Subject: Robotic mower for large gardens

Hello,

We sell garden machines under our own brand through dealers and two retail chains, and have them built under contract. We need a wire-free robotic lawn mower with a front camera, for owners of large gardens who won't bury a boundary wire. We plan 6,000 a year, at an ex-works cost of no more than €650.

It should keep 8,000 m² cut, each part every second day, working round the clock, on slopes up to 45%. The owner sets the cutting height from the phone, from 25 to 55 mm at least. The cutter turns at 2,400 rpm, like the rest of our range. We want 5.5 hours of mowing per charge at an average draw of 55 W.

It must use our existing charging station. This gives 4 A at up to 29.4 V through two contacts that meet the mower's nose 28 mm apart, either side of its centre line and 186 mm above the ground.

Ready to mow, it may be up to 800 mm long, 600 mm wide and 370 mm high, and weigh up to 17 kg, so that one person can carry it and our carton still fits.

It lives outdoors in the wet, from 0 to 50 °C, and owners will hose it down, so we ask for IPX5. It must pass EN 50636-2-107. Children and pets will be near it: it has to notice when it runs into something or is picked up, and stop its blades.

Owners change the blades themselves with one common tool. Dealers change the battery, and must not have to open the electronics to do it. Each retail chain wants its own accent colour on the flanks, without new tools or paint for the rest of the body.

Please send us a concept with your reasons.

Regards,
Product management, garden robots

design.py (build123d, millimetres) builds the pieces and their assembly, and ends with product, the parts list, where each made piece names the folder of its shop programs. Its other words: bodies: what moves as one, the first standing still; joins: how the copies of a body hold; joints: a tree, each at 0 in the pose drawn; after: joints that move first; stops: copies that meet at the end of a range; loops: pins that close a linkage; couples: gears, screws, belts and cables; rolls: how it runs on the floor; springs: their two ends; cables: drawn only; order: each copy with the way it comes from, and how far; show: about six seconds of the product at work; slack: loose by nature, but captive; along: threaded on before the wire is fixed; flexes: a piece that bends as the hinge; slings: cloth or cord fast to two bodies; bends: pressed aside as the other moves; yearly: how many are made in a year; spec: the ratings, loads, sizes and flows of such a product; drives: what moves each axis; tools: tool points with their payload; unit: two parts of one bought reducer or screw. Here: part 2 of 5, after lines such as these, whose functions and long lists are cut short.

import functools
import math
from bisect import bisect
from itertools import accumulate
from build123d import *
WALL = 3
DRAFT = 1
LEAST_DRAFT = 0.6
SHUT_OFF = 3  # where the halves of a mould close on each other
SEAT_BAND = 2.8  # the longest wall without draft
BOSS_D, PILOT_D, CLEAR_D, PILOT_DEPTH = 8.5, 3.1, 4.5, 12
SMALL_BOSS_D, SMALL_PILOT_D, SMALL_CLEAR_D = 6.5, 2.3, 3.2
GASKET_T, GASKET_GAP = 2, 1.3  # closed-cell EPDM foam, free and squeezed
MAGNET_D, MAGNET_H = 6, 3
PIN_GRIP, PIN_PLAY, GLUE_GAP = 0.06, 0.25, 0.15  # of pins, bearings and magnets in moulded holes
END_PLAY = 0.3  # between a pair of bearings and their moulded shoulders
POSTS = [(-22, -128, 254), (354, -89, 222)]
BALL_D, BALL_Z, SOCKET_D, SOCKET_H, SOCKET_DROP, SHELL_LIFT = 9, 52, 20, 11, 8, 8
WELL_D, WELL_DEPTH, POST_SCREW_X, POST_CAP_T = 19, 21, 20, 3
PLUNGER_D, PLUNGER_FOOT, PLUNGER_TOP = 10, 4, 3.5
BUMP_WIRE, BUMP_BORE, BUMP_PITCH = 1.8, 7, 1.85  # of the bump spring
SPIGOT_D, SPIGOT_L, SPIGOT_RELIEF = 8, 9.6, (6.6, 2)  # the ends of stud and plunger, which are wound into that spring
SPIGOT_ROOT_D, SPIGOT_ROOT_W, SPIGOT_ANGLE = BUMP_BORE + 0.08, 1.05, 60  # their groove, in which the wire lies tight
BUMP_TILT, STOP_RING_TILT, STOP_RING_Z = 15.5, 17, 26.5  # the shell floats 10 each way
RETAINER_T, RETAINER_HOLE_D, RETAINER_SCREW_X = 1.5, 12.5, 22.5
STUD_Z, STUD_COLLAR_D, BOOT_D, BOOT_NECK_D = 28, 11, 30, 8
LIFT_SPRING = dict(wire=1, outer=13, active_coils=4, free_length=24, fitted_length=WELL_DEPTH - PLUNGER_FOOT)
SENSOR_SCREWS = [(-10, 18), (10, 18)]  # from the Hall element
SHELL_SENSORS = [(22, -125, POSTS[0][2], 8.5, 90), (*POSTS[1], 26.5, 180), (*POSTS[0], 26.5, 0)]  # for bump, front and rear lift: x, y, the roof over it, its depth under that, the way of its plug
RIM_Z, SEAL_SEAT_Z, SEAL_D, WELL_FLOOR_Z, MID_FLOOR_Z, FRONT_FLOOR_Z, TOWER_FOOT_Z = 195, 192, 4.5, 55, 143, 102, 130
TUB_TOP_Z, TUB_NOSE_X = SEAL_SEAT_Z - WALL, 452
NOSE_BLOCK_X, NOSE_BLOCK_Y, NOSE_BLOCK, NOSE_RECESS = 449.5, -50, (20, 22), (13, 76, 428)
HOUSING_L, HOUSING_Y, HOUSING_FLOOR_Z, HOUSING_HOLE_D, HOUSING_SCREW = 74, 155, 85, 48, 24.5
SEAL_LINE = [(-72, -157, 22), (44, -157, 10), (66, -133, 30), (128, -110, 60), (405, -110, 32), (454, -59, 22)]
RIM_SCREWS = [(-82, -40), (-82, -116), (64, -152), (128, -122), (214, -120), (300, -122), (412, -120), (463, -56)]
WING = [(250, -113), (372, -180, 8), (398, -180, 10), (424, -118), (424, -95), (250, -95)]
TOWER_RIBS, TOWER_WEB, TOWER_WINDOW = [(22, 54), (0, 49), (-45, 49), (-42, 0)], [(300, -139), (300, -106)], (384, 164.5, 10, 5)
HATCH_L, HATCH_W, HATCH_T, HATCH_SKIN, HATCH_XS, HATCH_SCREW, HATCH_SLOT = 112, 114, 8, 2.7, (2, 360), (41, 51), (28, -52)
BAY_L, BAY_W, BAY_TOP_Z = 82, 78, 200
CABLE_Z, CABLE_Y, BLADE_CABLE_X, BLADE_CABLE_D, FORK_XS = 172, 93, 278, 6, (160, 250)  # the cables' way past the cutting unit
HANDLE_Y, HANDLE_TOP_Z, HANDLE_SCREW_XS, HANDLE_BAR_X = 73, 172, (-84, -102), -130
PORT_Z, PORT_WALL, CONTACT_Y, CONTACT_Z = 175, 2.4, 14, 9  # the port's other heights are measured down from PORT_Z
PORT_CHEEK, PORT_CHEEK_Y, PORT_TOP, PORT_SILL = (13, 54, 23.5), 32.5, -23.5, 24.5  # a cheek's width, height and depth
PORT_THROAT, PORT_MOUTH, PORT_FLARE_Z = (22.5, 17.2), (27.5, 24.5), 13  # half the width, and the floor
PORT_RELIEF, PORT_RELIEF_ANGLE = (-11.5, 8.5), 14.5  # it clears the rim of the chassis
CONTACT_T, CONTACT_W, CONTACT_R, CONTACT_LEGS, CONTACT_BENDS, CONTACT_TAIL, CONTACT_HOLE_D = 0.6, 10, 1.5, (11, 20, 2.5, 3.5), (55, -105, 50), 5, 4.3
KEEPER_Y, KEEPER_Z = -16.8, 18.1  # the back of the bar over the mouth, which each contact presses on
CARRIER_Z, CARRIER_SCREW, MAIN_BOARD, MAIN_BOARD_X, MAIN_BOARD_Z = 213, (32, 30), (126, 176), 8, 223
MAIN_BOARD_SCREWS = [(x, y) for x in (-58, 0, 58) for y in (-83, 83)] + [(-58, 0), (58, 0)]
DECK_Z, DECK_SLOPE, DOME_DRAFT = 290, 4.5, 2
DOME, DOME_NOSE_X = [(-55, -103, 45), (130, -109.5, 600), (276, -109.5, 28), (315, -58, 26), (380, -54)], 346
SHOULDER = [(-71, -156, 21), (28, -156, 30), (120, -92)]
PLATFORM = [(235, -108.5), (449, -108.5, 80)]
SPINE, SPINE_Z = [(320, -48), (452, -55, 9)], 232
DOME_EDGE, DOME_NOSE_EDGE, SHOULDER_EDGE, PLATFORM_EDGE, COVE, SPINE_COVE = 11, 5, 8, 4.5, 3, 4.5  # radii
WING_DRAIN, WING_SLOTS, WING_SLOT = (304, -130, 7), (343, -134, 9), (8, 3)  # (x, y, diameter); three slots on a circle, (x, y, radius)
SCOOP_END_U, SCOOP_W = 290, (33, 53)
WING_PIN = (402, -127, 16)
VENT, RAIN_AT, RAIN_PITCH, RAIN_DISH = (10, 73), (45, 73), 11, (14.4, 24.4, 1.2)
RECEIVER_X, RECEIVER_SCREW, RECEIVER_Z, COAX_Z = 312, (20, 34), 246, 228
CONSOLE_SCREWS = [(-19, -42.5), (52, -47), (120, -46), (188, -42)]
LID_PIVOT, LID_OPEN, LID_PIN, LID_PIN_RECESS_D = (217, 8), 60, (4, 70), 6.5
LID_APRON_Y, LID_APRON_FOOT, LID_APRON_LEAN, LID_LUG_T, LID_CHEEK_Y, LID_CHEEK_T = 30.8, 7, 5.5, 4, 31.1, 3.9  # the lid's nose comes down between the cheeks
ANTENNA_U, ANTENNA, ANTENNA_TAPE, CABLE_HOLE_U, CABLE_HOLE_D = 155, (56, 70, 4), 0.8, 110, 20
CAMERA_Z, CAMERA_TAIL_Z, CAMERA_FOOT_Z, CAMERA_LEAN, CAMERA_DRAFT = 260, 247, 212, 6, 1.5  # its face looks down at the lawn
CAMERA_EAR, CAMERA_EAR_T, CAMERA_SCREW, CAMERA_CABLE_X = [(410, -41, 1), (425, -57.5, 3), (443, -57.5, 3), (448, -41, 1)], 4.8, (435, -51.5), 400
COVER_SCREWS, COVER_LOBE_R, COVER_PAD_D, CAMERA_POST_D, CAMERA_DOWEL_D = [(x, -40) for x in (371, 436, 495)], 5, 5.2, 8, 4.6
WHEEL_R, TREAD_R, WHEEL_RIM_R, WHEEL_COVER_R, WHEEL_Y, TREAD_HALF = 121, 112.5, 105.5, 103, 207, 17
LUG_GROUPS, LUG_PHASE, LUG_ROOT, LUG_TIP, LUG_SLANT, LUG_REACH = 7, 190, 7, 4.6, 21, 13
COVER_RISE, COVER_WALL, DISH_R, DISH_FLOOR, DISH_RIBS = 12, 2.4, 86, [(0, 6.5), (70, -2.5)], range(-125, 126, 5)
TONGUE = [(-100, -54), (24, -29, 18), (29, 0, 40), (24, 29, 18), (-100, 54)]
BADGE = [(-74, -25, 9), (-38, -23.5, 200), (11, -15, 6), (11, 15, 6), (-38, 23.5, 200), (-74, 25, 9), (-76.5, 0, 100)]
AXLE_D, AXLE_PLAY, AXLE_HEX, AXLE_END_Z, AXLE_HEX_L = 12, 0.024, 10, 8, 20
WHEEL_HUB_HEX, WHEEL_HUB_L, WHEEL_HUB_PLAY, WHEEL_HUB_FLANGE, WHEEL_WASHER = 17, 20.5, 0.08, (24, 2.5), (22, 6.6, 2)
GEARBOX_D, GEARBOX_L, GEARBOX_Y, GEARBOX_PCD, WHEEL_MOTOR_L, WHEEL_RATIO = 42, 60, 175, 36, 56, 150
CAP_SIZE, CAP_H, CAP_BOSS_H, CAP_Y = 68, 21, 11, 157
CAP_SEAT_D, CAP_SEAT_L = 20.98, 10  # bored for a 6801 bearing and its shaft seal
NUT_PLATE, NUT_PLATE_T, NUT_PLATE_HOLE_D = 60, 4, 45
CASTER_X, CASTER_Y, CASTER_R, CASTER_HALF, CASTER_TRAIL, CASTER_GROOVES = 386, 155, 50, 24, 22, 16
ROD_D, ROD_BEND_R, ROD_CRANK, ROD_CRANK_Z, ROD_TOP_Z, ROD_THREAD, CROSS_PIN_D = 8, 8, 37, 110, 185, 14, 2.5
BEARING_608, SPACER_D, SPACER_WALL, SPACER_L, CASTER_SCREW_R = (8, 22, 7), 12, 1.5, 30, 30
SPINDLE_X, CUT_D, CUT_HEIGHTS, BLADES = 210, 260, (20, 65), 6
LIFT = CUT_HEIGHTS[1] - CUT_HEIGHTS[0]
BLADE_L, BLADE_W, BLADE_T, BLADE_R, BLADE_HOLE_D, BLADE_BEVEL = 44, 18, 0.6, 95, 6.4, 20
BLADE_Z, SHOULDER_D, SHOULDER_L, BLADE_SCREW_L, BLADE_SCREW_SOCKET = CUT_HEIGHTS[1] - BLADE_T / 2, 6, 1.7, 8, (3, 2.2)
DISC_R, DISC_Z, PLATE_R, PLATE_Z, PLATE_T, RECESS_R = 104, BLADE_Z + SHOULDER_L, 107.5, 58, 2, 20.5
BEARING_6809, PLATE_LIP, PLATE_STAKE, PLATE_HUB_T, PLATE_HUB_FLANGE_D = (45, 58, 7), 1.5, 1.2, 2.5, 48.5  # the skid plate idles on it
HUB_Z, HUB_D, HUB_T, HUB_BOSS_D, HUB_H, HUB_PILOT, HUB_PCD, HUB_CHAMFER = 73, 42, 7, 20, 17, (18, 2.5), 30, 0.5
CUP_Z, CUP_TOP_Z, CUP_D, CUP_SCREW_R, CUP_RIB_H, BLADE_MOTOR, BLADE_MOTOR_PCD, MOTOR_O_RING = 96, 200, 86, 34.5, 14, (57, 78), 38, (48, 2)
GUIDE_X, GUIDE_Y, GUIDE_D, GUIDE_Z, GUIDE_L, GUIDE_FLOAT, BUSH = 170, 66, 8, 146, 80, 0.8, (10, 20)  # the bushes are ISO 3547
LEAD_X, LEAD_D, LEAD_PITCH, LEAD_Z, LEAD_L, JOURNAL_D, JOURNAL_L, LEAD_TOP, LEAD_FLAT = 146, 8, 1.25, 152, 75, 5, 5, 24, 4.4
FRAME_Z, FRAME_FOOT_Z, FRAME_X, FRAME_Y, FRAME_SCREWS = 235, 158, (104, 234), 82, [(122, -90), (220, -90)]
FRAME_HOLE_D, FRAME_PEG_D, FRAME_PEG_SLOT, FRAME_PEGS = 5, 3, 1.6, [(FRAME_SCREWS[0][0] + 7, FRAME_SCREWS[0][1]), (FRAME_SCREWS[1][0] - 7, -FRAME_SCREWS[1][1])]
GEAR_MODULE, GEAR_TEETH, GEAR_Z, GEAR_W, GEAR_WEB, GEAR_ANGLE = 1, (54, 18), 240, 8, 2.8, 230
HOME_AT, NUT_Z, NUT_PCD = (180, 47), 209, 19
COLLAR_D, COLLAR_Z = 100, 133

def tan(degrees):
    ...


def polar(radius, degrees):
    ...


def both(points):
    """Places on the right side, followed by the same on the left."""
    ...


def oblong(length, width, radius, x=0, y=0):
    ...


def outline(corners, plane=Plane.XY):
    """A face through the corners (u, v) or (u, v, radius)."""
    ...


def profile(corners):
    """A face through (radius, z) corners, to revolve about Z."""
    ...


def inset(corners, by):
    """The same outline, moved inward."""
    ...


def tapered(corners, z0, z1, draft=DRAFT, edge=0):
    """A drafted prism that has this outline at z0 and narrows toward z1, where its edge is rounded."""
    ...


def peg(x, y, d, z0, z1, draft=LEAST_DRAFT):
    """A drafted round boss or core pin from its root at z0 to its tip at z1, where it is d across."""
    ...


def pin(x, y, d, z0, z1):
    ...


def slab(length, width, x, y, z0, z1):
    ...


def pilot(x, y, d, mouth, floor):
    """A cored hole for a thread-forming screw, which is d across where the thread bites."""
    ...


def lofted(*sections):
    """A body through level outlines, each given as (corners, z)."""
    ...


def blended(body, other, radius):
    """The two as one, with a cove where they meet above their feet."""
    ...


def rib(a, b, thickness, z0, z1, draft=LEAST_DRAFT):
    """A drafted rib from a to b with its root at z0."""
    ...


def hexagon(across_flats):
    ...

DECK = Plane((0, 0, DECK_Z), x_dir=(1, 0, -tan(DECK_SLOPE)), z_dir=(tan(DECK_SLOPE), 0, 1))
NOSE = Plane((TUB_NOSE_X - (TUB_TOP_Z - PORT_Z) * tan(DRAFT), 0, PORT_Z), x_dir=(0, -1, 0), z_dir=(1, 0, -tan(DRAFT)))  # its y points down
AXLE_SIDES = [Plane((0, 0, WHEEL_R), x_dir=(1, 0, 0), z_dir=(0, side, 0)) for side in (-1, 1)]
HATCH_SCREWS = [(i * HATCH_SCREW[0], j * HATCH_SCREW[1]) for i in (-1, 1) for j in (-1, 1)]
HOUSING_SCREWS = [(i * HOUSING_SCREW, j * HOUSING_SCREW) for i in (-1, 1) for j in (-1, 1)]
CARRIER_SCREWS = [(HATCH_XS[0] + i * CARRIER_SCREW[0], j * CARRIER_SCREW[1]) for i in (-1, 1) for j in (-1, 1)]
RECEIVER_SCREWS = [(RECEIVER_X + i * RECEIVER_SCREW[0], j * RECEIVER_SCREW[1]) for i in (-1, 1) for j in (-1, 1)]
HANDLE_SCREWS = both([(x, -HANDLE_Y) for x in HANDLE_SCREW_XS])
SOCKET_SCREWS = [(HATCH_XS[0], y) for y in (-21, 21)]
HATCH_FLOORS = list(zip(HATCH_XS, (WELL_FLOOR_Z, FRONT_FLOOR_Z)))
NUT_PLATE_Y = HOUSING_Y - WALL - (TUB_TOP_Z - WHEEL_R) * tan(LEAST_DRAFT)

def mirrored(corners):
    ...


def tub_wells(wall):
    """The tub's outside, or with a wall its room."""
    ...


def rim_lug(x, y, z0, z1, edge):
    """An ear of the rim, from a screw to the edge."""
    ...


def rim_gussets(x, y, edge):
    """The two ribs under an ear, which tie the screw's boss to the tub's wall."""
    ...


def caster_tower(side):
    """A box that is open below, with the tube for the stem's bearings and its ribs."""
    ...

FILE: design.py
def tub_rim():
    """The flange with the seal's groove, the ears of the screws and the brackets of the handle."""
    seal_line = outline(both(SEAL_LINE)).outer_wire()
    band = lambda outer, inner: tapered(inset(both(SEAL_LINE), outer), SEAL_SEAT_Z, RIM_Z, 3) - tapered(inset(both(SEAL_LINE), inner), RIM_Z, SEAL_SEAT_Z, 3)
    with BuildPart() as rim:
        add([tapered(inset(both(SEAL_LINE), -5), SEAL_SEAT_Z, TUB_TOP_Z, 3), band(-5, -2.6), band(2.6, 4.4),
             *(part for x, y in both(RIM_SCREWS) for part in (peg(x, y, BOSS_D, RIM_Z, RIM_Z - 16), rim_lug(x, y, SEAL_SEAT_Z, TUB_TOP_Z, seal_line))),
             *(part for x, y in both(RIM_SCREWS) if not WING[0][0] < x < WING[3][0] for part in rim_gussets(x, y, seal_line)),
             *(peg(x, y, BOSS_D, TUB_TOP_Z, HANDLE_TOP_Z) for x, y in HANDLE_SCREWS),
             *(part for y in (-HANDLE_Y, HANDLE_Y) for part in (tapered(oblong(35, 16, 5, -91.5, y), SEAL_SEAT_Z, TUB_TOP_Z, 3), rib((HANDLE_SCREW_XS[1], y), (-69, y), 2.4, TUB_TOP_Z, HANDLE_TOP_Z + 1)))])
        add([rib((-76.5, y), (-67, y), 2.4, TUB_TOP_Z, WHEEL_R).split(Plane((-76, 0, HANDLE_TOP_Z), z_dir=(1, 0, 0.16)), keep=Keep.TOP) for y in (-HANDLE_Y, HANDLE_Y)])
    return rim.part


def rod_socket(y, z0, z1):
    """The right rod floats sideways, so that the two rods take the spacing of the bushes."""
    d = GUIDE_D + 0.1
    return pin(GUIDE_X, y, d, z0, z1) if y > 0 else Solid.extrude(outline(oblong(d, d + GUIDE_FLOAT, GUIDE_D / 2, GUIDE_X, y), Plane.XY.offset(z0)), (0, 0, z1 - z0))


def cable_fork(x, y, turn, width, d):
    """It stands on the tub's floor, across cables that are d thick and together so wide."""
    top = CABLE_Z + 9
    return Pos(x, y) * Rot(0, 0, turn) * (rib((-8, 0), (14.5, 0), 2.6, MID_FLOOR_Z + 1, top) - tapered(oblong(width + 0.2, 6, 0), top, CABLE_Z - d / 2, LEAST_DRAFT))


def nut_plate_slot(side):
    """A nut plate drops between two cheeks onto two ledges, and stands behind the holes of its housing."""
    half, root, top = NUT_PLATE / 2, HOUSING_FLOOR_Z + 2.5, WHEEL_R + 4
    wall, end = HOUSING_Y - 2.8, HOUSING_L / 2 - 2.7
    back = NUT_PLATE_Y - NUT_PLATE_T - half * tan(LEAST_DRAFT) - 0.2
    cheek = [(half - 2.5, back - 2.6), (end, back - 2.6), (end, wall), (half + 0.2, wall), (half + 0.2, back), (half - 2.5, back)]
    return [part for i in (-1, 1) for part in (tapered([(i * x, side * y) for x, y in cheek], root, top, LEAST_DRAFT), rib((i * 20, side * (back - 2.6)), (i * 20, side * wall), 2.4, root, WHEEL_R - half))]


@functools.cache
def tub_body():
    floor, upper = MID_FLOOR_Z + WALL, TOWER_FOOT_Z + BEARING_608[2] + SPACER_L
    seats = [
        *(tapered(oblong(HATCH_L + 7, HATCH_W + 7, 14, x), z + 1, z + HATCH_T + WALL) for x, z in HATCH_FLOORS),
        *(peg(x + dx, dy, BOSS_D, z + HATCH_T, z + HATCH_T + 14) for x, z in HATCH_FLOORS for dx, dy in HATCH_SCREWS),
        tapered(oblong(BAY_L + 2 * WALL, BAY_W + 2 * WALL, 8, HATCH_XS[0]), WELL_FLOOR_Z + HATCH_T, BAY_TOP_Z + WALL, LEAST_DRAFT, 4),  # battery bay
        *(peg(x, y, BOSS_D, BAY_TOP_Z + WALL, CARRIER_Z) for x, y in CARRIER_SCREWS),
        *(peg(x, y, SMALL_BOSS_D, BAY_TOP_Z + WALL, BAY_TOP_Z + 9) for x, y in SOCKET_SCREWS),
        peg(SPINDLE_X, 0, COLLAR_D, MID_FLOOR_Z, COLLAR_Z),
        *(peg(GUIDE_X, y, GUIDE_D + 6, floor, CUP_TOP_Z - WALL - LIFT) for y in (-GUIDE_Y, GUIDE_Y)),
        *(fork for x in FORK_XS for fork in (cable_fork(x, CABLE_Y, 90, BLADE_CABLE_D, BLADE_CABLE_D), cable_fork(x, 2 - CABLE_Y, -90, 6.6, 2.6))),
        cable_fork(BLADE_CABLE_X, CABLE_Y / 2 + 10, 180, BLADE_CABLE_D, BLADE_CABLE_D),
        peg(LEAD_X, 0, 21.5, floor, LEAD_Z - 0.5),
        *(peg(x, y, BOSS_D, floor, FRAME_FOOT_Z) for x, y in both(FRAME_SCREWS)),
        *(part for x, y in FRAME_PEGS for part in (rib((x - 3.5, y), (x + 3.5, y), 3.8, floor, FRAME_FOOT_Z), peg(x, y, FRAME_PEG_D - 0.2, FRAME_FOOT_Z, FRAME_FOOT_Z + 3.5, 1.5))),
        *nut_plate_slot(-1), *nut_plate_slot(1),
    ]
    openings = [
        *(tapered(oblong(HATCH_L + 1.2, HATCH_W + 1.2, 11.6, x), z, z + HATCH_T) for x, z in HATCH_FLOORS),
        tapered(oblong(*NOSE_RECESS[:2], 3, NOSE_RECESS[2]), FRONT_FLOOR_Z, FRONT_FLOOR_Z + 1, 20) - [rib((400, y), (450, y), 3, FRONT_FLOOR_Z + 2, FRONT_FLOOR_Z - 1, 10) for y in (-14, 14)],
        tapered(oblong(BAY_L, BAY_W, 5, HATCH_XS[0]), WELL_FLOOR_Z + HATCH_T, BAY_TOP_Z, LEAST_DRAFT),
        tapered(oblong(BAY_L, BAY_W, 5, HATCH_XS[1]), FRONT_FLOOR_Z + HATCH_T, FRONT_FLOOR_Z + HATCH_T + WALL, 3),
        tapered(oblong(15, 27, 2, HATCH_XS[0]), BAY_TOP_Z + WALL, BAY_TOP_Z, 3),  # for the battery socket
        peg(SPINDLE_X, 0, COLLAR_D - 5.4, floor, COLLAR_Z),
        *(rod_socket(y, GUIDE_Z, GUIDE_Z + 7) for y in (-GUIDE_Y, GUIDE_Y)),
        pin(LEAD_X, 0, 16, LEAD_Z - JOURNAL_L, LEAD_Z), pin(LEAD_X, 0, 11, floor - 0.5, LEAD_Z - JOURNAL_L),  # seat of a 625 bearing
        *(bore for y in (-CASTER_Y, CASTER_Y) for bore in (  # seats of two 608 bearings
            pin(CASTER_X, y, BEARING_608[1] - PIN_GRIP, TOWER_FOOT_Z, upper - SPACER_L), peg(CASTER_X, y, 19.6, upper, upper - SPACER_L),
            pin(CASTER_X, y, BEARING_608[1] - PIN_GRIP, upper - END_PLAY, upper + BEARING_608[2]), peg(CASTER_X, y, BEARING_608[1] + 0.6, RIM_Z, upper + BEARING_608[2]))),
    ]
    pilots = [
        *(pilot(x + dx, dy, PILOT_D, z + HATCH_T, z + HATCH_T + 11.8) for x, z in HATCH_FLOORS for dx, dy in HATCH_SCREWS),
        *(pilot(x, y, PILOT_D, CARRIER_Z, CARRIER_Z - 11.2) for x, y in CARRIER_SCREWS),
        *(pilot(x, y, SMALL_PILOT_D, BAY_TOP_Z + 9, BAY_TOP_Z + 1.5) for x, y in SOCKET_SCREWS),
        *(pilot(x, y, PILOT_D, FRAME_FOOT_Z, FRAME_FOOT_Z - PILOT_DEPTH) for x, y in both(FRAME_SCREWS)),
        *(pilot(x, y, PILOT_D, RIM_Z, RIM_Z - 13) for x, y in both(RIM_SCREWS)),
        *(pilot(x, y, PILOT_D, HANDLE_TOP_Z, HANDLE_TOP_Z + 16) for x, y in HANDLE_SCREWS),
    ]
    with BuildPart() as tub:
        add([*tub_wells(0), tub_rim(), caster_tower(1), caster_tower(-1)])
        add(tub_wells(WALL), mode=Mode.SUBTRACT)
        add(seats)
        add(openings + pilots, mode=Mode.SUBTRACT)
    return tub.part


def cap_seats():
    return [side * tapered(oblong(CAP_SIZE - 3, CAP_SIZE - 3, 4), HOUSING_Y - 2, CAP_Y - GASKET_GAP) for side in AXLE_SIDES]


def housing_holes(side):
    """The gearbox and the four cap screws pass here."""
    return [side * peg(x, y, d, CAP_Y, HOUSING_Y - 6, 1) for x, y, d in [(0, 0, HOUSING_HOLE_D), *((x, y, CLEAR_D) for x, y in HOUSING_SCREWS)]]


def tower_window(side):
    x, z, length, high = TOWER_WINDOW
    return Plane((x, side * -WING[1][1], z), x_dir=(1, 0, 0), z_dir=(0, side, 0)) * tapered(oblong(length + 1.4, high + 1.4, 1.5), 40, -6)


def make_tub():
    with BuildPart() as tub:
        add(tub_body())
        add(cap_seats())
        add([tower_window(-1), tower_window(1)], mode=Mode.SUBTRACT)
        add([*(hole for side in AXLE_SIDES for hole in housing_holes(side)), *(NOSE * pin(y, CONTACT_Z, CLEAR_D, -WALL - 1, 1) for y in (-CONTACT_Y, CONTACT_Y))], mode=Mode.SUBTRACT)
    return tub.part


def sensor_place(x, y, roof, depth, turn):
    """A sensor board hangs face down."""
    return Pos(x, y, roof - depth) * Rot(0, 0, 90 - math.copysign(turn, y)) * Rot(180, 0, 0)


def chassis_dome(wall):
    """The upper chassis' outside, or with a wall its room: the dome under the deck, a shoulder for the rear posts, a platform for the front ones, and the camera's spine."""
    foot = RIM_Z + WALL - 2 * wall
    drafted = lambda corners, top, edge=0: tapered(inset(both(corners), wall - 2 * wall * tan(DOME_DRAFT)), foot, top - wall, DOME_DRAFT, edge and edge - wall)
    dome = drafted(DOME, DECK_Z + 15).split(DECK.offset(-wall), keep=Keep.BOTTOM)
    dome = dome.fillet(DOME_EDGE - wall, dome.faces().sort_by(Axis.Z)[-1].edges().sort_by(Axis.X)[:-1])
    dome = dome.split(Plane((DOME_NOSE_X - wall, 0, RIM_Z + WALL), z_dir=(1, 0, tan(DOME_DRAFT))), keep=Keep.BOTTOM)
    dome = dome.fillet(DOME_NOSE_EDGE - wall, dome.faces().sort_by(Axis.X)[-1].edges().sort_by(Axis.Z)[1:])
    front = blended(drafted(PLATFORM, POSTS[1][2], PLATFORM_EDGE), drafted(SPINE, SPINE_Z, PLATFORM_EDGE), SPINE_COVE + wall)
    return blended(blended(dome, drafted(SHOULDER, POSTS[0][2], SHOULDER_EDGE), COVE + wall), front, COVE)

def scoop(deeper):
    """The level dip in the deck that the lid's nose swings into; its rear wall is the lid's stop."""
    stop = DECK.location * Pos(LID_PIVOT[0], 0, LID_PIVOT[1]) * Rot(0, LID_OPEN, 0) * Pos(0, 0, LID_APRON_FOOT - LID_PIVOT[1])
    draft, end = 90 - LID_OPEN - DECK_SLOPE, DECK.from_local_coords((SCOOP_END_U, 0, 0))
    top, more = DECK.from_local_coords((LID_PIVOT[0], 0, 1)).Z, deeper / math.cos(math.radians(draft))
    start = stop.position.X + (stop.position.Z - top) * tan(draft)
    return tapered(both([(start - more, -SCOOP_W[0] - more - 3), (end.X + 8, -SCOOP_W[1] - more - 4)]), top, end.Z - deeper, draft)


def camera_blocks(wall):
    """The two blocks that the camera's ears lie on, or with a wall their room."""
    foot = POSTS[1][2] - 7 - wall
    return [tapered(inset(plan, wall + 0.4 - (CAMERA_TAIL_Z - foot) * tan(DRAFT)), foot, CAMERA_TAIL_Z - wall) for plan in (CAMERA_EAR, mirrored(CAMERA_EAR))]


def deck_pad(spot):
    """The top of a level pad on the sloping deck."""
    return tuple(DECK.from_local_coords((*spot, 1)))


RAIN_ELECTRODES = [tuple(Vector(deck_pad(RAIN_AT)) + (0, side * RAIN_PITCH / 2, 0)) for side in (-1, 1)]


def make_upper_chassis():
    seal_line, (slot_x, slot_y, slot_r) = outline(both(SEAL_LINE)).outer_wire(), WING_SLOTS
    under_deck = lambda x: DECK_Z - x * tan(DECK_SLOPE) - WALL
    pads, (rain_x, rain_y, rain_z), (dish_l, dish_w, dish_h) = [(*deck_pad(VENT), 18, 12)], deck_pad(RAIN_AT), RAIN_DISH
    dish = oblong(dish_l, dish_w, 6, rain_x, rain_y)  # it gathers rain round both electrodes
    hangers = [(*(sensor_place(*sensor) * Pos(screw)).position, sensor[2]) for sensor in both(SHELL_SENSORS) for screw in SENSOR_SCREWS]
    seats = [
        *(peg(x, y, d, z - WALL, z, 20) for x, y, z, d, _ in pads), tapered(inset(dish, -3.8), rain_z - WALL, rain_z + dish_h, 20),
        *(peg(x, y, 4, RIM_Z + WALL, RIM_Z + WALL + high, 4) for x, y, high in both([WING_PIN])),
        *(peg(x, y, BOSS_D, CAMERA_TAIL_Z - 1, CAMERA_TAIL_Z - PILOT_DEPTH - 2) for x, y in both([CAMERA_SCREW])),
        *(part for x, y in both(COVER_SCREWS[:1]) for part in (peg(x, y, CAMERA_POST_D, SPINE_Z - 1, CAMERA_TAIL_Z, 2), peg(x, y, CAMERA_DOWEL_D - 0.8, CAMERA_TAIL_Z, CAMERA_TAIL_Z + 2.5, 3))),
        *(peg(x, y, SMALL_BOSS_D, under_deck(x) + 1.5, RECEIVER_Z) for x, y in RECEIVER_SCREWS),
        *(peg(x, y, WELL_D + 4.6, base - 1, base - WELL_DEPTH - 2) for x, y, base in both(POSTS)),  # closed wells for the plungers
        *(peg(x + dx, y, SMALL_BOSS_D, base - 1, base - 10) for x, y, base in both(POSTS) for dx in (-POST_SCREW_X, POST_SCREW_X)),
        *(peg(x, y, SMALL_BOSS_D, roof - 1, z) for x, y, z, roof in hangers),
    ]
    holes = [
        *(pin(x, y, CLEAR_D, RIM_Z, RIM_Z + WALL) for x, y in both(RIM_SCREWS)),
        *(pin(x, y, d, RIM_Z, RIM_Z + WALL) for x, y, d in both([WING_DRAIN])),
        *(Pos(x, y) * Rot(0, 0, math.copysign(55, y) + 120 * k) * tapered(oblong(*WING_SLOT[::-1], 1.2, slot_r), RIM_Z + WALL, RIM_Z, 3) for x, y in both([(slot_x, slot_y)]) for k in range(3)),
        *(cut for x, y, z, d, bore in pads for cut in (peg(x, y, d, z - 6, z - WALL, 20), pin(x, y, bore, z - WALL, z))),
        tapered(dish, rain_z + dish_h, rain_z, 20), tapered(inset(dish, -1.8), rain_z - 6, rain_z - WALL, 20), *(pin(x, y, CLEAR_D, z - WALL, z) for x, y, z in RAIN_ELECTRODES),
        *(pilot(x, y, PILOT_D, CAMERA_TAIL_Z, CAMERA_TAIL_Z - PILOT_DEPTH) for x, y in both([CAMERA_SCREW])), pin(CAMERA_CABLE_X, 0, 12, SPINE_Z - WALL, SPINE_Z),
        *(peg(x, y, CAMERA_POST_D - 4.4, SPINE_Z - WALL, CAMERA_TAIL_Z - 1.5, 2) for x, y in both(COVER_SCREWS[:1])),
        *(pilot(x, y, SMALL_PILOT_D, RECEIVER_Z, under_deck(x)) for x, y in RECEIVER_SCREWS),
        *(peg(x, y, WELL_D - 0.4, base, base - WELL_DEPTH) for x, y, base in both(POSTS)),
        *(pilot(x + dx, y, SMALL_PILOT_D, base, base - 8) for x, y, base in both(POSTS) for dx in (-POST_SCREW_X, POST_SCREW_X)),
        *(pilot(x, y, SMALL_PILOT_D + 0.1, z, min(z + 22.5, roof - 1.4)) for x, y, z, roof in hangers),
        *(Pos(DECK.from_local_coords((u, v, -WALL / 2))) * pin(0, 0, d, -4, 4) for u, v, d in [*((u, v, CLEAR_D + 0.2) for u, v in both(CONSOLE_SCREWS)), (CABLE_HOLE_U, 0, CABLE_HOLE_D)]),
    ]
    with BuildPart() as top:
        add([*(tapered(corners, RIM_Z, RIM_Z + WALL) for corners in (inset(both(SEAL_LINE), -5), WING, mirrored(WING))), *(rim_lug(x, y, RIM_Z, RIM_Z + WALL, seal_line) for x, y in both(RIM_SCREWS)),
             chassis_dome(0), *camera_blocks(0)])
        add([chassis_dome(WALL) - scoop(WALL), scoop(0), *camera_blocks(2.6)], mode=Mode.SUBTRACT)
        add(seats)
        add(holes, mode=Mode.SUBTRACT)
    return top.part


def make_rim_seal():
    with BuildPart() as seal:
        path = Pos(0, 0, (SEAL_SEAT_Z + RIM_Z) / 2) * outline(both(SEAL_LINE)).outer_wire()
        with BuildSketch(Plane(path @ 0, z_dir=path % 0)):
            Circle(SEAL_D / 2)
        sweep(path=path)
    return seal.part


def make_hatch():
    """A tray, whose two walls and ribs keep the gasket's land flat."""
    rim, land = oblong(HATCH_L, HATCH_W, 11), HATCH_GASKET[0]
    with BuildPart() as hatch:
        add(tapered(rim, HATCH_T, 0))
        add(tapered(inset(rim, 2), HATCH_T, HATCH_SKIN), mode=Mode.SUBTRACT)
        add(tapered(land, HATCH_SKIN, HATCH_T) - tapered(inset(land, 3.2), HATCH_T, HATCH_SKIN))
        add([rib((1 - HATCH_L / 2, y), (HATCH_L / 2 - 1, y), 1.8, HATCH_SKIN, HATCH_T) for y in (-22, 0, 22)] + [rib((x, 1 - HATCH_W / 2), (x, HATCH_W / 2 - 1), 1.8, HATCH_SKIN, HATCH_T) for x in (-22, 0, 22)])
        add([peg(x, y, 10, HATCH_SKIN, HATCH_T) for x, y in HATCH_SCREWS])
        add(tapered(inset(land, -0.3), HATCH_T, HATCH_T - GASKET_GAP, 3), mode=Mode.SUBTRACT)
        add([pin(x, y, CLEAR_D, 0, HATCH_T) for x, y in HATCH_SCREWS] + [peg(x, y, 8.2, 0, 1.2, 5) for x, y in HATCH_SCREWS], mode=Mode.SUBTRACT)
        add(tapered(oblong(4.5, 2.2, 0.6, *HATCH_SLOT), 0, 1.2, 5), mode=Mode.SUBTRACT)
    return hatch.part


def flat_seal(outer, inner, holes=()):
    with BuildPart() as gasket:
        extrude(outline(outer), GASKET_T)
        extrude(outline(inner), GASKET_T, mode=Mode.SUBTRACT)
        for x, y, d in holes:
            add(pin(x, y, d, 0, GASKET_T), mode=Mode.SUBTRACT)
    return gasket.part


HATCH_GASKET = oblong(BAY_L + 11, BAY_W + 10, 7.5), oblong(BAY_L + 1, BAY_W + 1, 5)


def make_hatch_gasket():
    return flat_seal(*HATCH_GASKET)


def make_handle():
    """A grip on two deep arms, all of channel section; z = 0 is its top."""
    back, front = HANDLE_BAR_X - 14, -74
    plan = lambda by: inset([(front + by, -HANDLE_Y - 11), (back, -HANDLE_Y - 11, 14), (back, HANDLE_Y + 11, 14), (front + by, HANDLE_Y + 11), (front + by, HANDLE_Y - 11),
                             (back + 28, HANDLE_Y - 11, 8), (back + 28, 11 - HANDLE_Y, 8), (front + by, 11 - HANDLE_Y)], by)
    with BuildPart() as handle:
        add(tapered([(x + 2 * (x > -80), y, r) for x, y, r in inset(plan(0), -1)], -90, 0, DRAFT, 0))
        add(tapered([(x + 9 * (x > -80), y, r) for x, y, r in inset(plan(0), WALL - 1)], -90, -WALL, DRAFT), mode=Mode.SUBTRACT)
        extrude(outline([(back - 5, -95), (back - 5, -28), (back + 32, -28, 20), (front - 6, -86), (front + 1, -86), (front + 1 - 87 * tan(SHUT_OFF), 1), (front + 9, 1), (front + 9, -95)], Plane.XZ), 100, both=True, mode=Mode.SUBTRACT)
        add([rib((back + 2.5, y), (back + 25.5, y), 2, -WALL, -26) for y in range(-48, 49, 16)])
        add([pin(x, y, CLEAR_D, -WALL, 0) for x, y in HANDLE_SCREWS], mode=Mode.SUBTRACT)
    return handle.part


def make_board_carrier():
    """; z = 0 is its underside."""
    high = MAIN_BOARD_Z - CARRIER_Z
    with BuildPart() as carrier:
        add(tapered(oblong(MAIN_BOARD[0] + 6, MAIN_BOARD[1] + 6, 6), 6, 0, 2))
        add(tapered(oblong(MAIN_BOARD[0] + 1.6, MAIN_BOARD[1] + 1.6, 3.8), 6, 2.5, 2), mode=Mode.SUBTRACT)
        add([rib((x, -89.5), (x, 89.5), 1.8, 2.5, 5.5) for x in (-48, 44)])
        add([peg(x, y, SMALL_BOSS_D, 2.5, high) for x, y in MAIN_BOARD_SCREWS])
        add([pilot(x, y, SMALL_PILOT_D, high, 1.2) for x, y in MAIN_BOARD_SCREWS], mode=Mode.SUBTRACT)
        add([pin(x - MAIN_BOARD_X, y, CLEAR_D, 0, 2.5) for x, y in CARRIER_SCREWS], mode=Mode.SUBTRACT)
        add(tapered(oblong(34, 54, 6, HATCH_XS[0] - MAIN_BOARD_X), 2.5, 0, 3), mode=Mode.SUBTRACT)
    return carrier.part


def make_charging_port():
    """A funnel between two cheeks, in the frame of the tub's nose; it is cored from behind."""
    (wide, high, deep), (half, floor) = PORT_CHEEK, PORT_THROAT
    frame = lambda half, top, floor: oblong(2 * half, floor - top, 0, 0, (floor + top) / 2)
    cheeks = lambda wall: [tapered(inset(oblong(wide, high, 4.5, x, PORT_TOP + high / 2), wall), 0, deep - wall, DRAFT, 3.4 - wall) for x in (-PORT_CHEEK_Y, PORT_CHEEK_Y)]
    bridge, throat = frame(PORT_CHEEK_Y, PORT_TOP + 0.6, PORT_SILL), frame(half, KEEPER_Y + 0.2, floor)
    slope = Plane((0, PORT_RELIEF[0], 0), z_dir=(0, -1, -tan(PORT_RELIEF_ANGLE)))
    with BuildPart() as port:
        add([tapered(bridge, 0, KEEPER_Z + PORT_WALL), *cheeks(0)])
        add([*cheeks(PORT_WALL), tapered(inset(bridge, PORT_WALL), 0, PORT_FLARE_Z) - tapered(frame(half + PORT_WALL, PORT_TOP, floor + PORT_WALL), PORT_FLARE_Z, 0)], mode=Mode.SUBTRACT)
        add([body.split(slope, keep=Keep.TOP) for body in (tapered(inset(bridge, PORT_WALL), 0, KEEPER_Z), slab(100, 70, 0, 0, -1, PORT_RELIEF[1]))], mode=Mode.SUBTRACT)
        add([tapered(throat, PORT_FLARE_Z, WALL), lofted((throat, PORT_FLARE_Z), (frame(PORT_MOUTH[0], KEEPER_Y - 0.3, PORT_MOUTH[1]), deep))], mode=Mode.SUBTRACT)
        add(rib((0, -8), (0, floor + 1), 2, WALL, WALL + 5))
        add([rib((y + side * (CONTACT_W / 2 + 1.1), CONTACT_Z - 5), (y + side * (CONTACT_W / 2 + 1.1), CONTACT_Z + 5), 1.8, WALL, WALL + 2.5, 2) for y in (-CONTACT_Y, CONTACT_Y) for side in (-1, 1)])
        add([pin(y, CONTACT_Z, CLEAR_D, 0, WALL) for y in (-CONTACT_Y, CONTACT_Y)], mode=Mode.SUBTRACT)
    return port.part


def make_charging_contact():
    """A bent leaf along X; its screw hole is at the origin."""
    with BuildPart() as contact:
        with BuildSketch(Plane.XZ):
            with BuildLine():
                end = Line((-CONTACT_TAIL, CONTACT_T / 2), (CONTACT_LEGS[0] - CONTACT_TAIL, CONTACT_T / 2))
                for angle, leg in zip(CONTACT_BENDS, CONTACT_LEGS[1:]):
                    end = JernArc(end @ 1, end % 1, CONTACT_R + CONTACT_T / 2, angle)
                    end = Line(end @ 1, end @ 1 + (end % 1) * leg)
            trace(line_width=CONTACT_T)
        extrude(amount=CONTACT_W / 2, both=True)
        add(pin(0, 0, CONTACT_HOLE_D, 0, CONTACT_T), mode=Mode.SUBTRACT)
    return contact.part


# ---------------------------------------------------------------- shell posts (z = 0 is the post's base)

BEND_Z, BUMP_L = (PLUNGER_TOP + STUD_Z) / 2, STUD_Z - PLUNGER_TOP
SHELL_FLOAT, SHELL_SINK = polar(BALL_Z - BEND_Z, BUMP_TILT)[1], BALL_Z - BEND_Z - polar(BALL_Z - BEND_Z, BUMP_TILT)[0]
STOP_RING_R = STUD_COLLAR_D / 2 / math.cos(math.radians(STOP_RING_TILT)) + (STOP_RING_Z - BEND_Z) * tan(STOP_RING_TILT)


def make_post_cap():
    with BuildPart() as cap:
        add(tapered([(-24.5, -4.5, 4), (-12, -15, 9), (12, -15, 9), (24.5, -4.5, 4), (24.5, 4.5, 4), (12, 15, 9), (-12, 15, 9), (-24.5, 4.5, 4)], 0, POST_CAP_T, 3))
        add([peg(0, 0, 21.6, POST_CAP_T, STOP_RING_Z), tapered(oblong(7, 4, 0.8, 8, -15.5), 0, 7, 3)])
        add(peg(0, 0, 2 * STOP_RING_R - 2 * (STOP_RING_Z - POST_CAP_T) * tan(LEAST_DRAFT), STOP_RING_Z, POST_CAP_T), mode=Mode.SUBTRACT)  # this ring ends a push from the side
        add(peg(0, 0, WELL_D - 0.8, 0, SHELL_LIFT + PLUNGER_FOOT - WELL_DEPTH))  # the plunger stops on this sleeve
        add(peg(0, 0, LIFT_SPRING["outer"] + 1.2, SHELL_LIFT + PLUNGER_FOOT - WELL_DEPTH, 0), mode=Mode.SUBTRACT)
        add([pin(0, 0, PLUNGER_D + 0.3, 0, POST_CAP_T), *(pin(x, 0, SMALL_CLEAR_D, 0, POST_CAP_T) for x in (-POST_SCREW_X, POST_SCREW_X))], mode=Mode.SUBTRACT)
        revolve(profile([(9.5, 0), (11.6, 0), (11.5, 1.15), (9.55, 1.15)]), Axis.Z, mode=Mode.SUBTRACT)  # O-ring groove
    return cap.part


SPIGOT = [(SPIGOT_RELIEF[0] / 2, 0), (SPIGOT_RELIEF[0] / 2, SPIGOT_RELIEF[1]), (SPIGOT_D / 2, SPIGOT_RELIEF[1]), (SPIGOT_D / 2, SPIGOT_L - 0.6), (SPIGOT_D / 2 - 0.8, SPIGOT_L)]  # from its root
PLUNGER_FLANK = [(WELL_D / 2 - 0.5, -WELL_DEPTH), (WELL_D / 2 - 0.5, PLUNGER_FOOT - WELL_DEPTH), (PLUNGER_D / 2, PLUNGER_FOOT - WELL_DEPTH), (PLUNGER_D / 2, PLUNGER_TOP)]


def bump_helix():
    """One turn of the bump spring's centre line, from z = 0."""
    return Wire([Edge.make_helix(BUMP_PITCH, BUMP_PITCH, (BUMP_BORE + BUMP_WIRE) / 2)])


def bump_turns(length):
    """The heights at which the turns of the bump spring begin, from one of its ends over this length."""
    return [BUMP_L / 2 + k * BUMP_PITCH for k in range(math.floor(-BUMP_L / 2 / BUMP_PITCH) - 1, math.ceil((length - BUMP_L / 2) / BUMP_PITCH) + 1)]


@functools.cache
def spigot():
    """Four coils of the bump spring lie in its helical groove, half a millimetre deep and tight on the root."""
    root, top = SPIGOT_ROOT_D / 2, SPIGOT_D / 2 + 0.1
    half = SPIGOT_ROOT_W / 2 + (top - root) * tan(SPIGOT_ANGLE / 2)
    groove = Solid.sweep(profile([(root, -SPIGOT_ROOT_W / 2), (top, -half), (top, half), (root, SPIGOT_ROOT_W / 2)]), bump_helix(), is_frenet=True)
    with BuildPart() as end:
        revolve(Rot(0, 0, 90) * profile([(0, 0), *SPIGOT, (0, SPIGOT_L)]), Axis.Z)
        for z in bump_turns(SPIGOT_L):
            add(Pos(0, 0, z) * groove, mode=Mode.SUBTRACT)
    return end.part


def make_plunger():
    with BuildPart() as plunger:
        revolve(profile([(0, -WELL_DEPTH), *PLUNGER_FLANK, (0, PLUNGER_TOP)]), Axis.Z)
        add(Pos(0, 0, PLUNGER_TOP) * spigot())
        add(pin(0, 0, MAGNET_D + GLUE_GAP, -WELL_DEPTH, MAGNET_H - WELL_DEPTH), mode=Mode.SUBTRACT)
    return plunger.part


STUD_BALL_Z, STUD_NECK_R, STUD_TANGENT = BALL_Z - STUD_Z, 2.5, BALL_D / 2 / math.sqrt(2)
STUD_FLANK = [(STUD_COLLAR_D / 2, 0), (STUD_COLLAR_D / 2, 2), (BOOT_NECK_D / 2, 2), (BOOT_NECK_D / 2, 5), (5, 5), (5, 7), (3.8, 8.2),
              (STUD_NECK_R, 11), (STUD_NECK_R, STUD_BALL_Z - 2 * STUD_TANGENT + STUD_NECK_R), (STUD_TANGENT, STUD_BALL_Z - STUD_TANGENT)]


def make_ball_stud():
    with BuildPart() as stud:
        with BuildSketch(Plane.XZ):
            with BuildLine():
                flank = Polyline((0, STUD_BALL_Z + BALL_D / 2), (0, 0), *STUD_FLANK)
                ThreePointArc(flank @ 1, (BALL_D / 2, STUD_BALL_Z), flank @ 0)
            make_face()
        revolve(axis=Axis.Z)
        add(Rot(180, 0, 0) * spigot())
    return stud.part


def tube(outer, bore, length):
    with BuildPart() as ring_:
        revolve(profile([(bore / 2, 0), (outer / 2, 0), (outer / 2, length), (bore / 2, length)]), Axis.Z)
    return ring_.part


def coil(spring):
    return tube(spring["outer"], spring["outer"] - 2 * spring["wire"], spring["fitted_length"])


def make_lift_spring():
    return coil(LIFT_SPRING)


def make_bump_spring():
    """Closely wound, with ground ends: it carries the shell, bends in its three middle coils, and draws the plunger up when the shell is lifted.."""
    line = Wire([Pos(0, 0, z) * bump_helix().edge() for z in bump_turns(BUMP_L)])
    with BuildPart() as spring:
        with BuildSketch(Plane(line @ 0, z_dir=line % 0)):
            Circle(BUMP_WIRE / 2)
        sweep(path=line, is_frenet=True)
        add(slab(20, 20, 0, 0, 0, BUMP_L), mode=Mode.INTERSECT)
    return spring.part


def folds(inner, outer, z0, z1, count):
    return [((inner, outer)[k % 2], z0 + (z1 - z0) * k / (2 * count)) for k in range(2 * count + 1)]


def make_post_boot():
    pleats = folds(12.9, BOOT_D / 2, 9, STUD_Z, 4)[:-1]
    with BuildPart() as boot:
        revolve(profile([(10.45, POST_CAP_T), (13, POST_CAP_T), (13, 8), *((r, z, 0.6 * (k > 0)) for k, (r, z) in enumerate(pleats)), (13.5, STUD_Z + 1.5, 1), (7.5, STUD_Z + 3.4), (7, STUD_Z + 5), (BOOT_NECK_D / 2, STUD_Z + 5),
                         (BOOT_NECK_D / 2, STUD_Z + 2), (7, STUD_Z + 2), (12.4, STUD_Z + 0.4), *((r - 1.6, z) for r, z in pleats[::-1]), (10.45, 8)]), Axis.Z)
    return boot.part


def make_ball_socket():
    """A solid rubber throat under the ball, which its cup and retainer shut in."""
    top, outside, ball, throat = SOCKET_H - SOCKET_DROP, SOCKET_D / 2 + 0.15, BALL_D / 2 + 0.05, 3.4
    with BuildPart() as socket:
        revolve(profile([(RETAINER_HOLE_D / 2 - 0.3, -SOCKET_DROP), (outside, -SOCKET_DROP), (outside, top - 1), (outside - 1, top), (ball + 0.05, top), (ball, 0), (throat, 0), (throat, -3.6)]), Axis.Z)
        revolve(Plane.XZ * Face(Wire([Edge.make_three_point_arc((0, -ball), polar(ball, -45), (ball, 0)), *Wire.make_polygon([(ball, 0), (0, 0), (0, -ball)], close=False).edges()])), Axis.Z, mode=Mode.SUBTRACT)
    return socket.part


RETAINER_SHAPE = both([(-RETAINER_SCREW_X - 5.5, -5, 4), (0, -16, 14), (RETAINER_SCREW_X + 5.5, -5, 4)])


def make_socket_retainer():
    with BuildPart() as plate:
        extrude(outline(RETAINER_SHAPE), RETAINER_T)
        add([pin(0, 0, RETAINER_HOLE_D, 0, RETAINER_T), *(pin(x, 0, CLEAR_D, 0, RETAINER_T) for x in (-RETAINER_SCREW_X, RETAINER_SCREW_X))], mode=Mode.SUBTRACT)
    return plate.part


# ---------------------------------------------------------------- drive wheels and casters

WHEEL_BORE_R, WHEEL_RIM_HALF, COVER_Z = WHEEL_COVER_R - 0.8, TREAD_HALF - 2, TREAD_HALF + 0.5
LUG_PITCH, BEAD_W, WHEEL_HUB_Z = 90 / LUG_GROUPS, 12, AXLE_END_Z - AXLE_HEX_L


def wheel_rim_flank():
    return [(WHEEL_RIM_R - 2 * WHEEL_RIM_HALF * tan(LEAST_DRAFT), -WHEEL_RIM_HALF), (WHEEL_RIM_R, WHEEL_RIM_HALF)]


def make_wheel_rim():
    half, web, bead, ledge = WHEEL_RIM_HALF, WALL - WHEEL_RIM_HALF, WHEEL_BORE_R - 0.95, WHEEL_RIM_HALF - 6.7
    with BuildPart() as rim:
        revolve(profile([(0, -half), *wheel_rim_flank(), (WHEEL_BORE_R, half), (WHEEL_BORE_R - 0.35, web, 1.5), (0, web)]), Axis.Z)
        for turn in (Rot(0, 0, 45 + 90 * k) for k in range(4)):  # beads for the cover, each over a window
            add(turn * Solid.extrude(profile([(bead + 2, half - 2), (bead, half - 6.2), (bead, ledge), (bead + 2, ledge)]).moved(Pos(0, -BEAD_W / 2)), (0, BEAD_W, 0)))
            reach = (ledge + half) * tan(SHUT_OFF)
            add(turn * Solid.make_loft([Wire.make_polygon([(bead - 0.1 - more, -BEAD_W / 2 - 0.1 - more, z), (back, -BEAD_W / 2 - 0.1 - more, z), (back, BEAD_W / 2 + 0.1 + more, z), (bead - 0.1 - more, BEAD_W / 2 + 0.1 + more, z)])
                                        for z, more, back in ((-half, reach, WHEEL_BORE_R + 0.25), (ledge, 0, WHEEL_BORE_R))]), mode=Mode.SUBTRACT)
        flange_d, seat = WHEEL_HUB_FLANGE[0], WHEEL_HUB_Z + WHEEL_HUB_FLANGE[1]  # the boss lies between the hub's flange and the washer
        add([peg(0, 0, flange_d + 2 * WALL, web, seat + WALL), tapered(hexagon(WHEEL_HUB_HEX + 6.4), web, WHEEL_HUB_Z + WHEEL_HUB_L, LEAST_DRAFT)])
        add([rib(polar(10, 36 * k), polar(WHEEL_BORE_R + 0.6, 36 * k), 2.2, web, half - 11) for k in range(10)])
        extrude(outline(hexagon(WHEEL_HUB_HEX - PIN_GRIP)), half, both=True, mode=Mode.SUBTRACT)
        add([peg(0, 0, flange_d + 0.4, -half, seat, 2), tapered(hexagon(WHEEL_HUB_HEX + 0.9), seat, seat + 1, 30)], mode=Mode.SUBTRACT)
    return rim.part


def make_wheel_hub():
    """The wheel's screw clamps it to the shaft's shoulder, which is z = 0."""
    with BuildPart() as hub:
        add(pin(0, 0, WHEEL_HUB_FLANGE[0], 0, WHEEL_HUB_FLANGE[1]))
        extrude(outline(hexagon(WHEEL_HUB_HEX)), WHEEL_HUB_L)
        extrude(outline(hexagon(AXLE_HEX + WHEEL_HUB_PLAY)), WHEEL_HUB_L, mode=Mode.SUBTRACT)
    return hub.part


def tread_lug(z0, z1, slant=0):
    """A lug on the X axis, from z0 to z1 across the tread."""
    root, lean = TREAD_R - 3, z0 * tan(slant)
    with BuildPart() as lug:
        extrude(outline([(root, lean - LUG_ROOT / 2 - 0.4), (WHEEL_R + 1, lean - LUG_TIP / 2), (WHEEL_R + 1, lean + LUG_TIP / 2), (root, lean + LUG_ROOT / 2 + 0.4)], Plane.XY.offset(z0)),
                (z1 - z0) / math.cos(math.radians(slant)), dir=(0, tan(slant), 1))
        revolve(Rot(0, 0, -30) * profile([(root - 1, z0), (WHEEL_R - 1, z0 + 1.4), (WHEEL_R, z0 + 2.6), (WHEEL_R, z1 - 2.6), (WHEEL_R - 1, z1 - 1.4), (root - 1, z1)]), Axis.Z, 60, mode=Mode.INTERSECT)
    return lug.part


def make_wheel_tread():
    half, lip = TREAD_HALF, WHEEL_COVER_R + 0.5
    lugs = [tread_lug(-LUG_REACH, LUG_REACH, LUG_SLANT), tread_lug(-4, half - 0.6), tread_lug(-LUG_REACH, LUG_REACH, -LUG_SLANT), tread_lug(0.6 - half, 4)]
    with BuildPart() as tread:
        revolve(profile([(lip, -half), (TREAD_R - 0.8, -half), (TREAD_R, 0.8 - half), (TREAD_R, half - 0.8), (TREAD_R - 0.8, half), (lip, half), (lip, WHEEL_RIM_HALF), *wheel_rim_flank()[::-1], (lip, -WHEEL_RIM_HALF)]), Axis.Z)
        add([Rot(0, 0, LUG_PHASE + LUG_PITCH * (k - 1)) * lugs[k % 4] for k in range(4 * LUG_GROUPS)])
    return tread.part


def cover_ball(deeper):
    """The sphere of the cover's face, or one that lies deeper; z = 0 is the cover's edge."""
    radius = (WHEEL_COVER_R ** 2 + COVER_RISE ** 2) / (2 * COVER_RISE)
    return Pos(0, 0, COVER_RISE - radius) * Rot(0, 90, 0) * Solid.make_sphere(radius - deeper, angle1=-90)


def cover_hollows(deeper):
    """The horseshoe round the tongue, and the recess of the badge."""
    (_, middle), (r, edge) = DISH_FLOOR
    dish = Solid.revolve(profile([(0, middle - deeper), (r + deeper / 8, edge - deeper), (2 * DISH_R - r + deeper / 8, 9.7 - deeper), (2 * DISH_R - r, 14), (0, 14)]), 360, Axis.Z)
    tilt = Pos(0, 0, COVER_RISE) * Rot(0, -4, 0)
    return [Rot(0, 0, 180) * dish - tilt * tapered(inset(TONGUE, deeper * 1.1 - 6.5), -15, 8, 25), tilt * tapered(inset(BADGE, -1.4 - deeper * 1.2), 3, -9, 30) - cover_ball(3.6 + deeper)]


def make_wheel_cover():
    seat, skirt = WHEEL_RIM_HALF - COVER_Z, WHEEL_BORE_R - 1
    (_, middle), (floor_r, edge) = DISH_FLOOR
    tongue = outline(inset(TONGUE, -6.5)).outer_wire()
    with BuildPart() as cover:
        revolve(profile([(0, 14), (skirt - 0.25, 14), (skirt, seat - 6.9), (skirt + 0.75, seat - 6.9), (skirt + 0.73, seat - 8.4), (skirt - 0.3, seat - 11), (0, seat - 11)]), Axis.Z)
        add(cover_ball(0), mode=Mode.INTERSECT)
        add([*cover_hollows(0), (peg(0, 0, 2 * skirt - 4.4, seat - 11, 14) & cover_ball(COVER_WALL)).cut(*cover_hollows(COVER_WALL))], mode=Mode.SUBTRACT)
        add(tapered(oblong(4, 40, 0, skirt + 1.95), seat - 12, seat - 6.9, 2), mode=Mode.SUBTRACT)  # a flat on the bead keeps the gate's mark off the rim
        add((Pos(0, 0, COVER_RISE) * Rot(0, -4, 0) * tapered(inset(BADGE, 2.2), -7, 1, 20) & cover_ball(2.2)) - cover_ball(4.2))
        slope = (middle - edge) / floor_r
        starts = [tongue.intersect(Edge.make_line((0, 0), polar(DISH_R, a))).vertices()[0].center().length for a in DISH_RIBS]
        add([Rot(0, 0, a) * Pos(floor_r - 3, 0, edge + 3 * slope) * Rot(0, math.degrees(math.atan(slope)) + 1.2, 0) * rib((start + 3 - floor_r, 0), (0, 0), 2, -1.1, 0.5, 15)
             for a, start in zip(DISH_RIBS, starts) if start < floor_r - 9])
    return cover.part


GEARBOX_SCREWS = [polar(GEARBOX_PCD / 2, 90 * k) for k in range(4)]
CAP_GASKET = oblong(CAP_SIZE - 3, CAP_SIZE - 3, 4), oblong(CAP_SIZE - 9.6, CAP_SIZE - 9.6, 2)

@functools.cache
def motor_cap_body():
    inner, top = GEARBOX_Y - CAP_Y, CAP_H + CAP_BOSS_H
    with BuildPart() as cap:
        add(tapered(oblong(CAP_SIZE, CAP_SIZE, 6), 0, CAP_H, DRAFT, 1.5))
        add(tapered(oblong(CAP_SIZE - 7, CAP_SIZE - 7, 3), 0, inner), mode=Mode.SUBTRACT)
        add([peg(x, y, 8.2, inner, -GASKET_GAP) for x, y in HOUSING_SCREWS])
        add([rib((x, y), (x * 1.26, y * 1.26), 2.4, inner, 1) for x, y in HOUSING_SCREWS])
        add(peg(0, 0, HOUSING_HOLE_D - 0.1, inner, -4) - peg(0, 0, GEARBOX_D + 1.4, -4, inner))  # its spigot in the tub
        add(peg(0, 0, 26.4, CAP_H, top))
        add([pin(0, 0, 22.1, inner, inner + 1.5), peg(0, 0, 17, inner, top - CAP_SEAT_L), peg(0, 0, CAP_SEAT_D - 0.8, top, top - CAP_SEAT_L), peg(0, 0, CAP_SEAT_D - 1, top, top - 1.8, 30)], mode=Mode.SUBTRACT)  # gearbox pilot; cored seat
        add([peg(x, y, CLEAR_D - 0.1, -GASKET_GAP, CAP_H) for x, y in HOUSING_SCREWS] + [pin(x, y, CLEAR_D, inner, CAP_H) for x, y in GEARBOX_SCREWS], mode=Mode.SUBTRACT)
    return cap.part


def make_motor_cap():
    """z = 0 is its rim."""
    with BuildPart() as cap:
        add(motor_cap_body())
        add(pin(0, 0, CAP_SEAT_D, CAP_H + CAP_BOSS_H - CAP_SEAT_L, CAP_H + CAP_BOSS_H), mode=Mode.SUBTRACT)
    return cap.part


def make_cap_gasket():
    return flat_seal(*CAP_GASKET)


NUT_PLATE_SHAPE = oblong(NUT_PLATE, NUT_PLATE, 5)


def make_nut_plate():
    with BuildPart() as plate:
        extrude(outline(NUT_PLATE_SHAPE), NUT_PLATE_T)
        add([pin(0, 0, NUT_PLATE_HOLE_D, 0, NUT_PLATE_T), *(pin(x, y, 4, 0, NUT_PLATE_T) for x, y in HOUSING_SCREWS)], mode=Mode.SUBTRACT)
    return plate.part


CASTER_SCREWS = [polar(CASTER_SCREW_R, 90 + 120 * k) for k in range(3)]
CASTER_SEAT_Z = SPACER_L / 2


def caster_half():
    """Half a caster wheel with the seat of a 608 bearing; z = 0 is the wheel's middle."""
    r, half, seat, floor = CASTER_R, CASTER_HALF, (BEARING_608[1] - PIN_GRIP) / 2, CASTER_SEAT_Z - END_PLAY / 2
    with BuildPart() as shell:
        revolve(profile([(r, 0), (r - 0.03, SEAT_BAND), (r - 1.5, half - 1, 11), (17, half), (15.5, half - 1.5), (seat + 0.05, half - 1.5), (seat, floor + SEAT_BAND), (seat, floor), (8, floor), (8.16, 0), (11, 0),
                         (11.14, floor - 2.6), (seat + 2.6, floor - 2.6, 1), (seat + 2.9, half - 3.6, 1.5), (r - 4.2, half - 3.6, 8.4), (r - WALL, 0)]), Axis.Z)
        with PolarLocations(0, CASTER_GROOVES, 180 / CASTER_GROOVES):
            add(Solid.extrude(outline([(r + 1, -1.6), (r + 1, 1.6), (r - 0.8, 0.7), (r - 0.8, -0.7)]), (-1.3, 0, half - 4)), mode=Mode.SUBTRACT)
    return shell.part


def make_caster_wheel():
    with BuildPart() as wheel:
        add(caster_half())
        revolve(profile([(8.2, -2.5), (9.4, -2.5), (9.5, 0), (8.16, 0)]), Axis.Z)  # spigot
        add([peg(x, y, BOSS_D, CASTER_HALF - WALL, 0) for x, y in CASTER_SCREWS])
        add([pilot(x, y, PILOT_D, 0, CASTER_HALF - 4) for x, y in CASTER_SCREWS], mode=Mode.SUBTRACT)
    return wheel.part


def make_caster_wheel_side():
    with BuildPart() as side:
        add(caster_half())
        add(peg(0, 0, 19.2, 0, 2.8, 2), mode=Mode.SUBTRACT)
        add([peg(x, y, 13, CASTER_HALF - WALL, 0) for x, y in CASTER_SCREWS])
        add([peg(x, y, 8.4, CASTER_HALF, WALL) for x, y in CASTER_SCREWS] + [pin(x, y, CLEAR_D, 0, WALL) for x, y in CASTER_SCREWS], mode=Mode.SUBTRACT)
    return side.part


AXLE_OUT = CASTER_SEAT_Z + BEARING_608[2]
ROD_PATH = [(0, 0, ROD_TOP_Z), (0, 0, ROD_CRANK_Z), (0, -ROD_CRANK, ROD_CRANK_Z), (-CASTER_TRAIL, -ROD_CRANK, CASTER_R), (-CASTER_TRAIL, AXLE_OUT + 11, CASTER_R)]
ROD_PINS = [(0, 0, TOWER_FOOT_Z - CROSS_PIN_D / 2), (-CASTER_TRAIL, -AXLE_OUT - CROSS_PIN_D / 2, CASTER_R)]
ROD_PIN_WAYS = [(0, 1, 0), (CASTER_R - ROD_CRANK_Z, 0, CASTER_TRAIL)]


def make_caster_rod():
    """Cold-drawn rod. Both ends are M8; the cross pins take the thrust."""
    with BuildPart() as rod:
        with BuildLine() as path:
            FilletPolyline(*ROD_PATH, radius=ROD_BEND_R)
        with BuildSketch(Plane.XY.offset(ROD_TOP_Z)):
            Circle(ROD_D / 2)
        sweep(path=path.line)
        add([Plane(spot, z_dir=way) * pin(0, 0, CROSS_PIN_D, -5, 5) for spot, way in zip(ROD_PINS, ROD_PIN_WAYS)], mode=Mode.SUBTRACT)
    return rod.part


def make_bearing_spacer():
    return tube(SPACER_D, SPACER_D - 2 * SPACER_WALL, SPACER_L)


# ---------------------------------------------------------------- cutting unit (about the spindle, at true height)

HUB_SCREWS = [polar(HUB_PCD / 2, 120 * k) for k in range(3)]
BLADE_SPOTS = [polar(BLADE_R, 360 / BLADES * k) for k in range(BLADES)]
GUARD_SCREWS = [polar(CUP_SCREW_R, 45 + 90 * k) for k in range(4)]
BLADE_MOTOR_SCREWS = [polar(BLADE_MOTOR_PCD / 2, 90 * k) for k in range(4)]
GEAR_CENTRES = GEAR_MODULE * sum(GEAR_TEETH) / 2
HEIGHT_MOTOR_AT = (LEAD_X + polar(GEAR_CENTRES, GEAR_ANGLE)[0], polar(GEAR_CENTRES, GEAR_ANGLE)[1])
HEIGHT_MOTOR_SCREWS = [(HEIGHT_MOTOR_AT[0] + dx, HEIGHT_MOTOR_AT[1]) for dx in (-8.5, 8.5)]
HOME_SCREWS = [(HOME_AT[0] - dy, HOME_AT[1] + dx) for dx, dy in SENSOR_SCREWS]
BLADE_TAIL = BLADE_R + BLADE_L - CUT_D / 2


def make_blade():
    """The pivot hole is at the origin; both long edges are bevelled."""
    land = BLADE_T / tan(BLADE_BEVEL)
    with BuildPart() as blade:
        extrude(outline([(-BLADE_W / 2, 0), (BLADE_W / 2, 0), (BLADE_W / 2 - land, BLADE_T), (land - BLADE_W / 2, BLADE_T)], Plane.YZ.offset(-BLADE_TAIL)), BLADE_L)
        add(pin(0, 0, BLADE_HOLE_D, 0, BLADE_T), mode=Mode.SUBTRACT)
    return blade.part


BLADE_SCREW = [(0, -2.8), (4, -2.8), (5, -1.6), (5, 0), (SHOULDER_D / 2, 0), (SHOULDER_D / 2, SHOULDER_L), (2, SHOULDER_L), (2, SHOULDER_L + BLADE_SCREW_L), (0, SHOULDER_L + BLADE_SCREW_L)]


def make_blade_screw():
    """M4 with a shoulder, on which the blade swings; z = 0 is the head's face."""
    with BuildPart() as screw:
        revolve(profile(BLADE_SCREW), Axis.Z)
        extrude(outline(hexagon(BLADE_SCREW_SOCKET[0]), Plane.XY.offset(BLADE_SCREW[0][1])), BLADE_SCREW_SOCKET[1], mode=Mode.SUBTRACT)
    return screw.part


DISC_SEAT_Z, PLATE_BEARING_Z = HUB_Z - WALL, PLATE_Z + PLATE_LIP
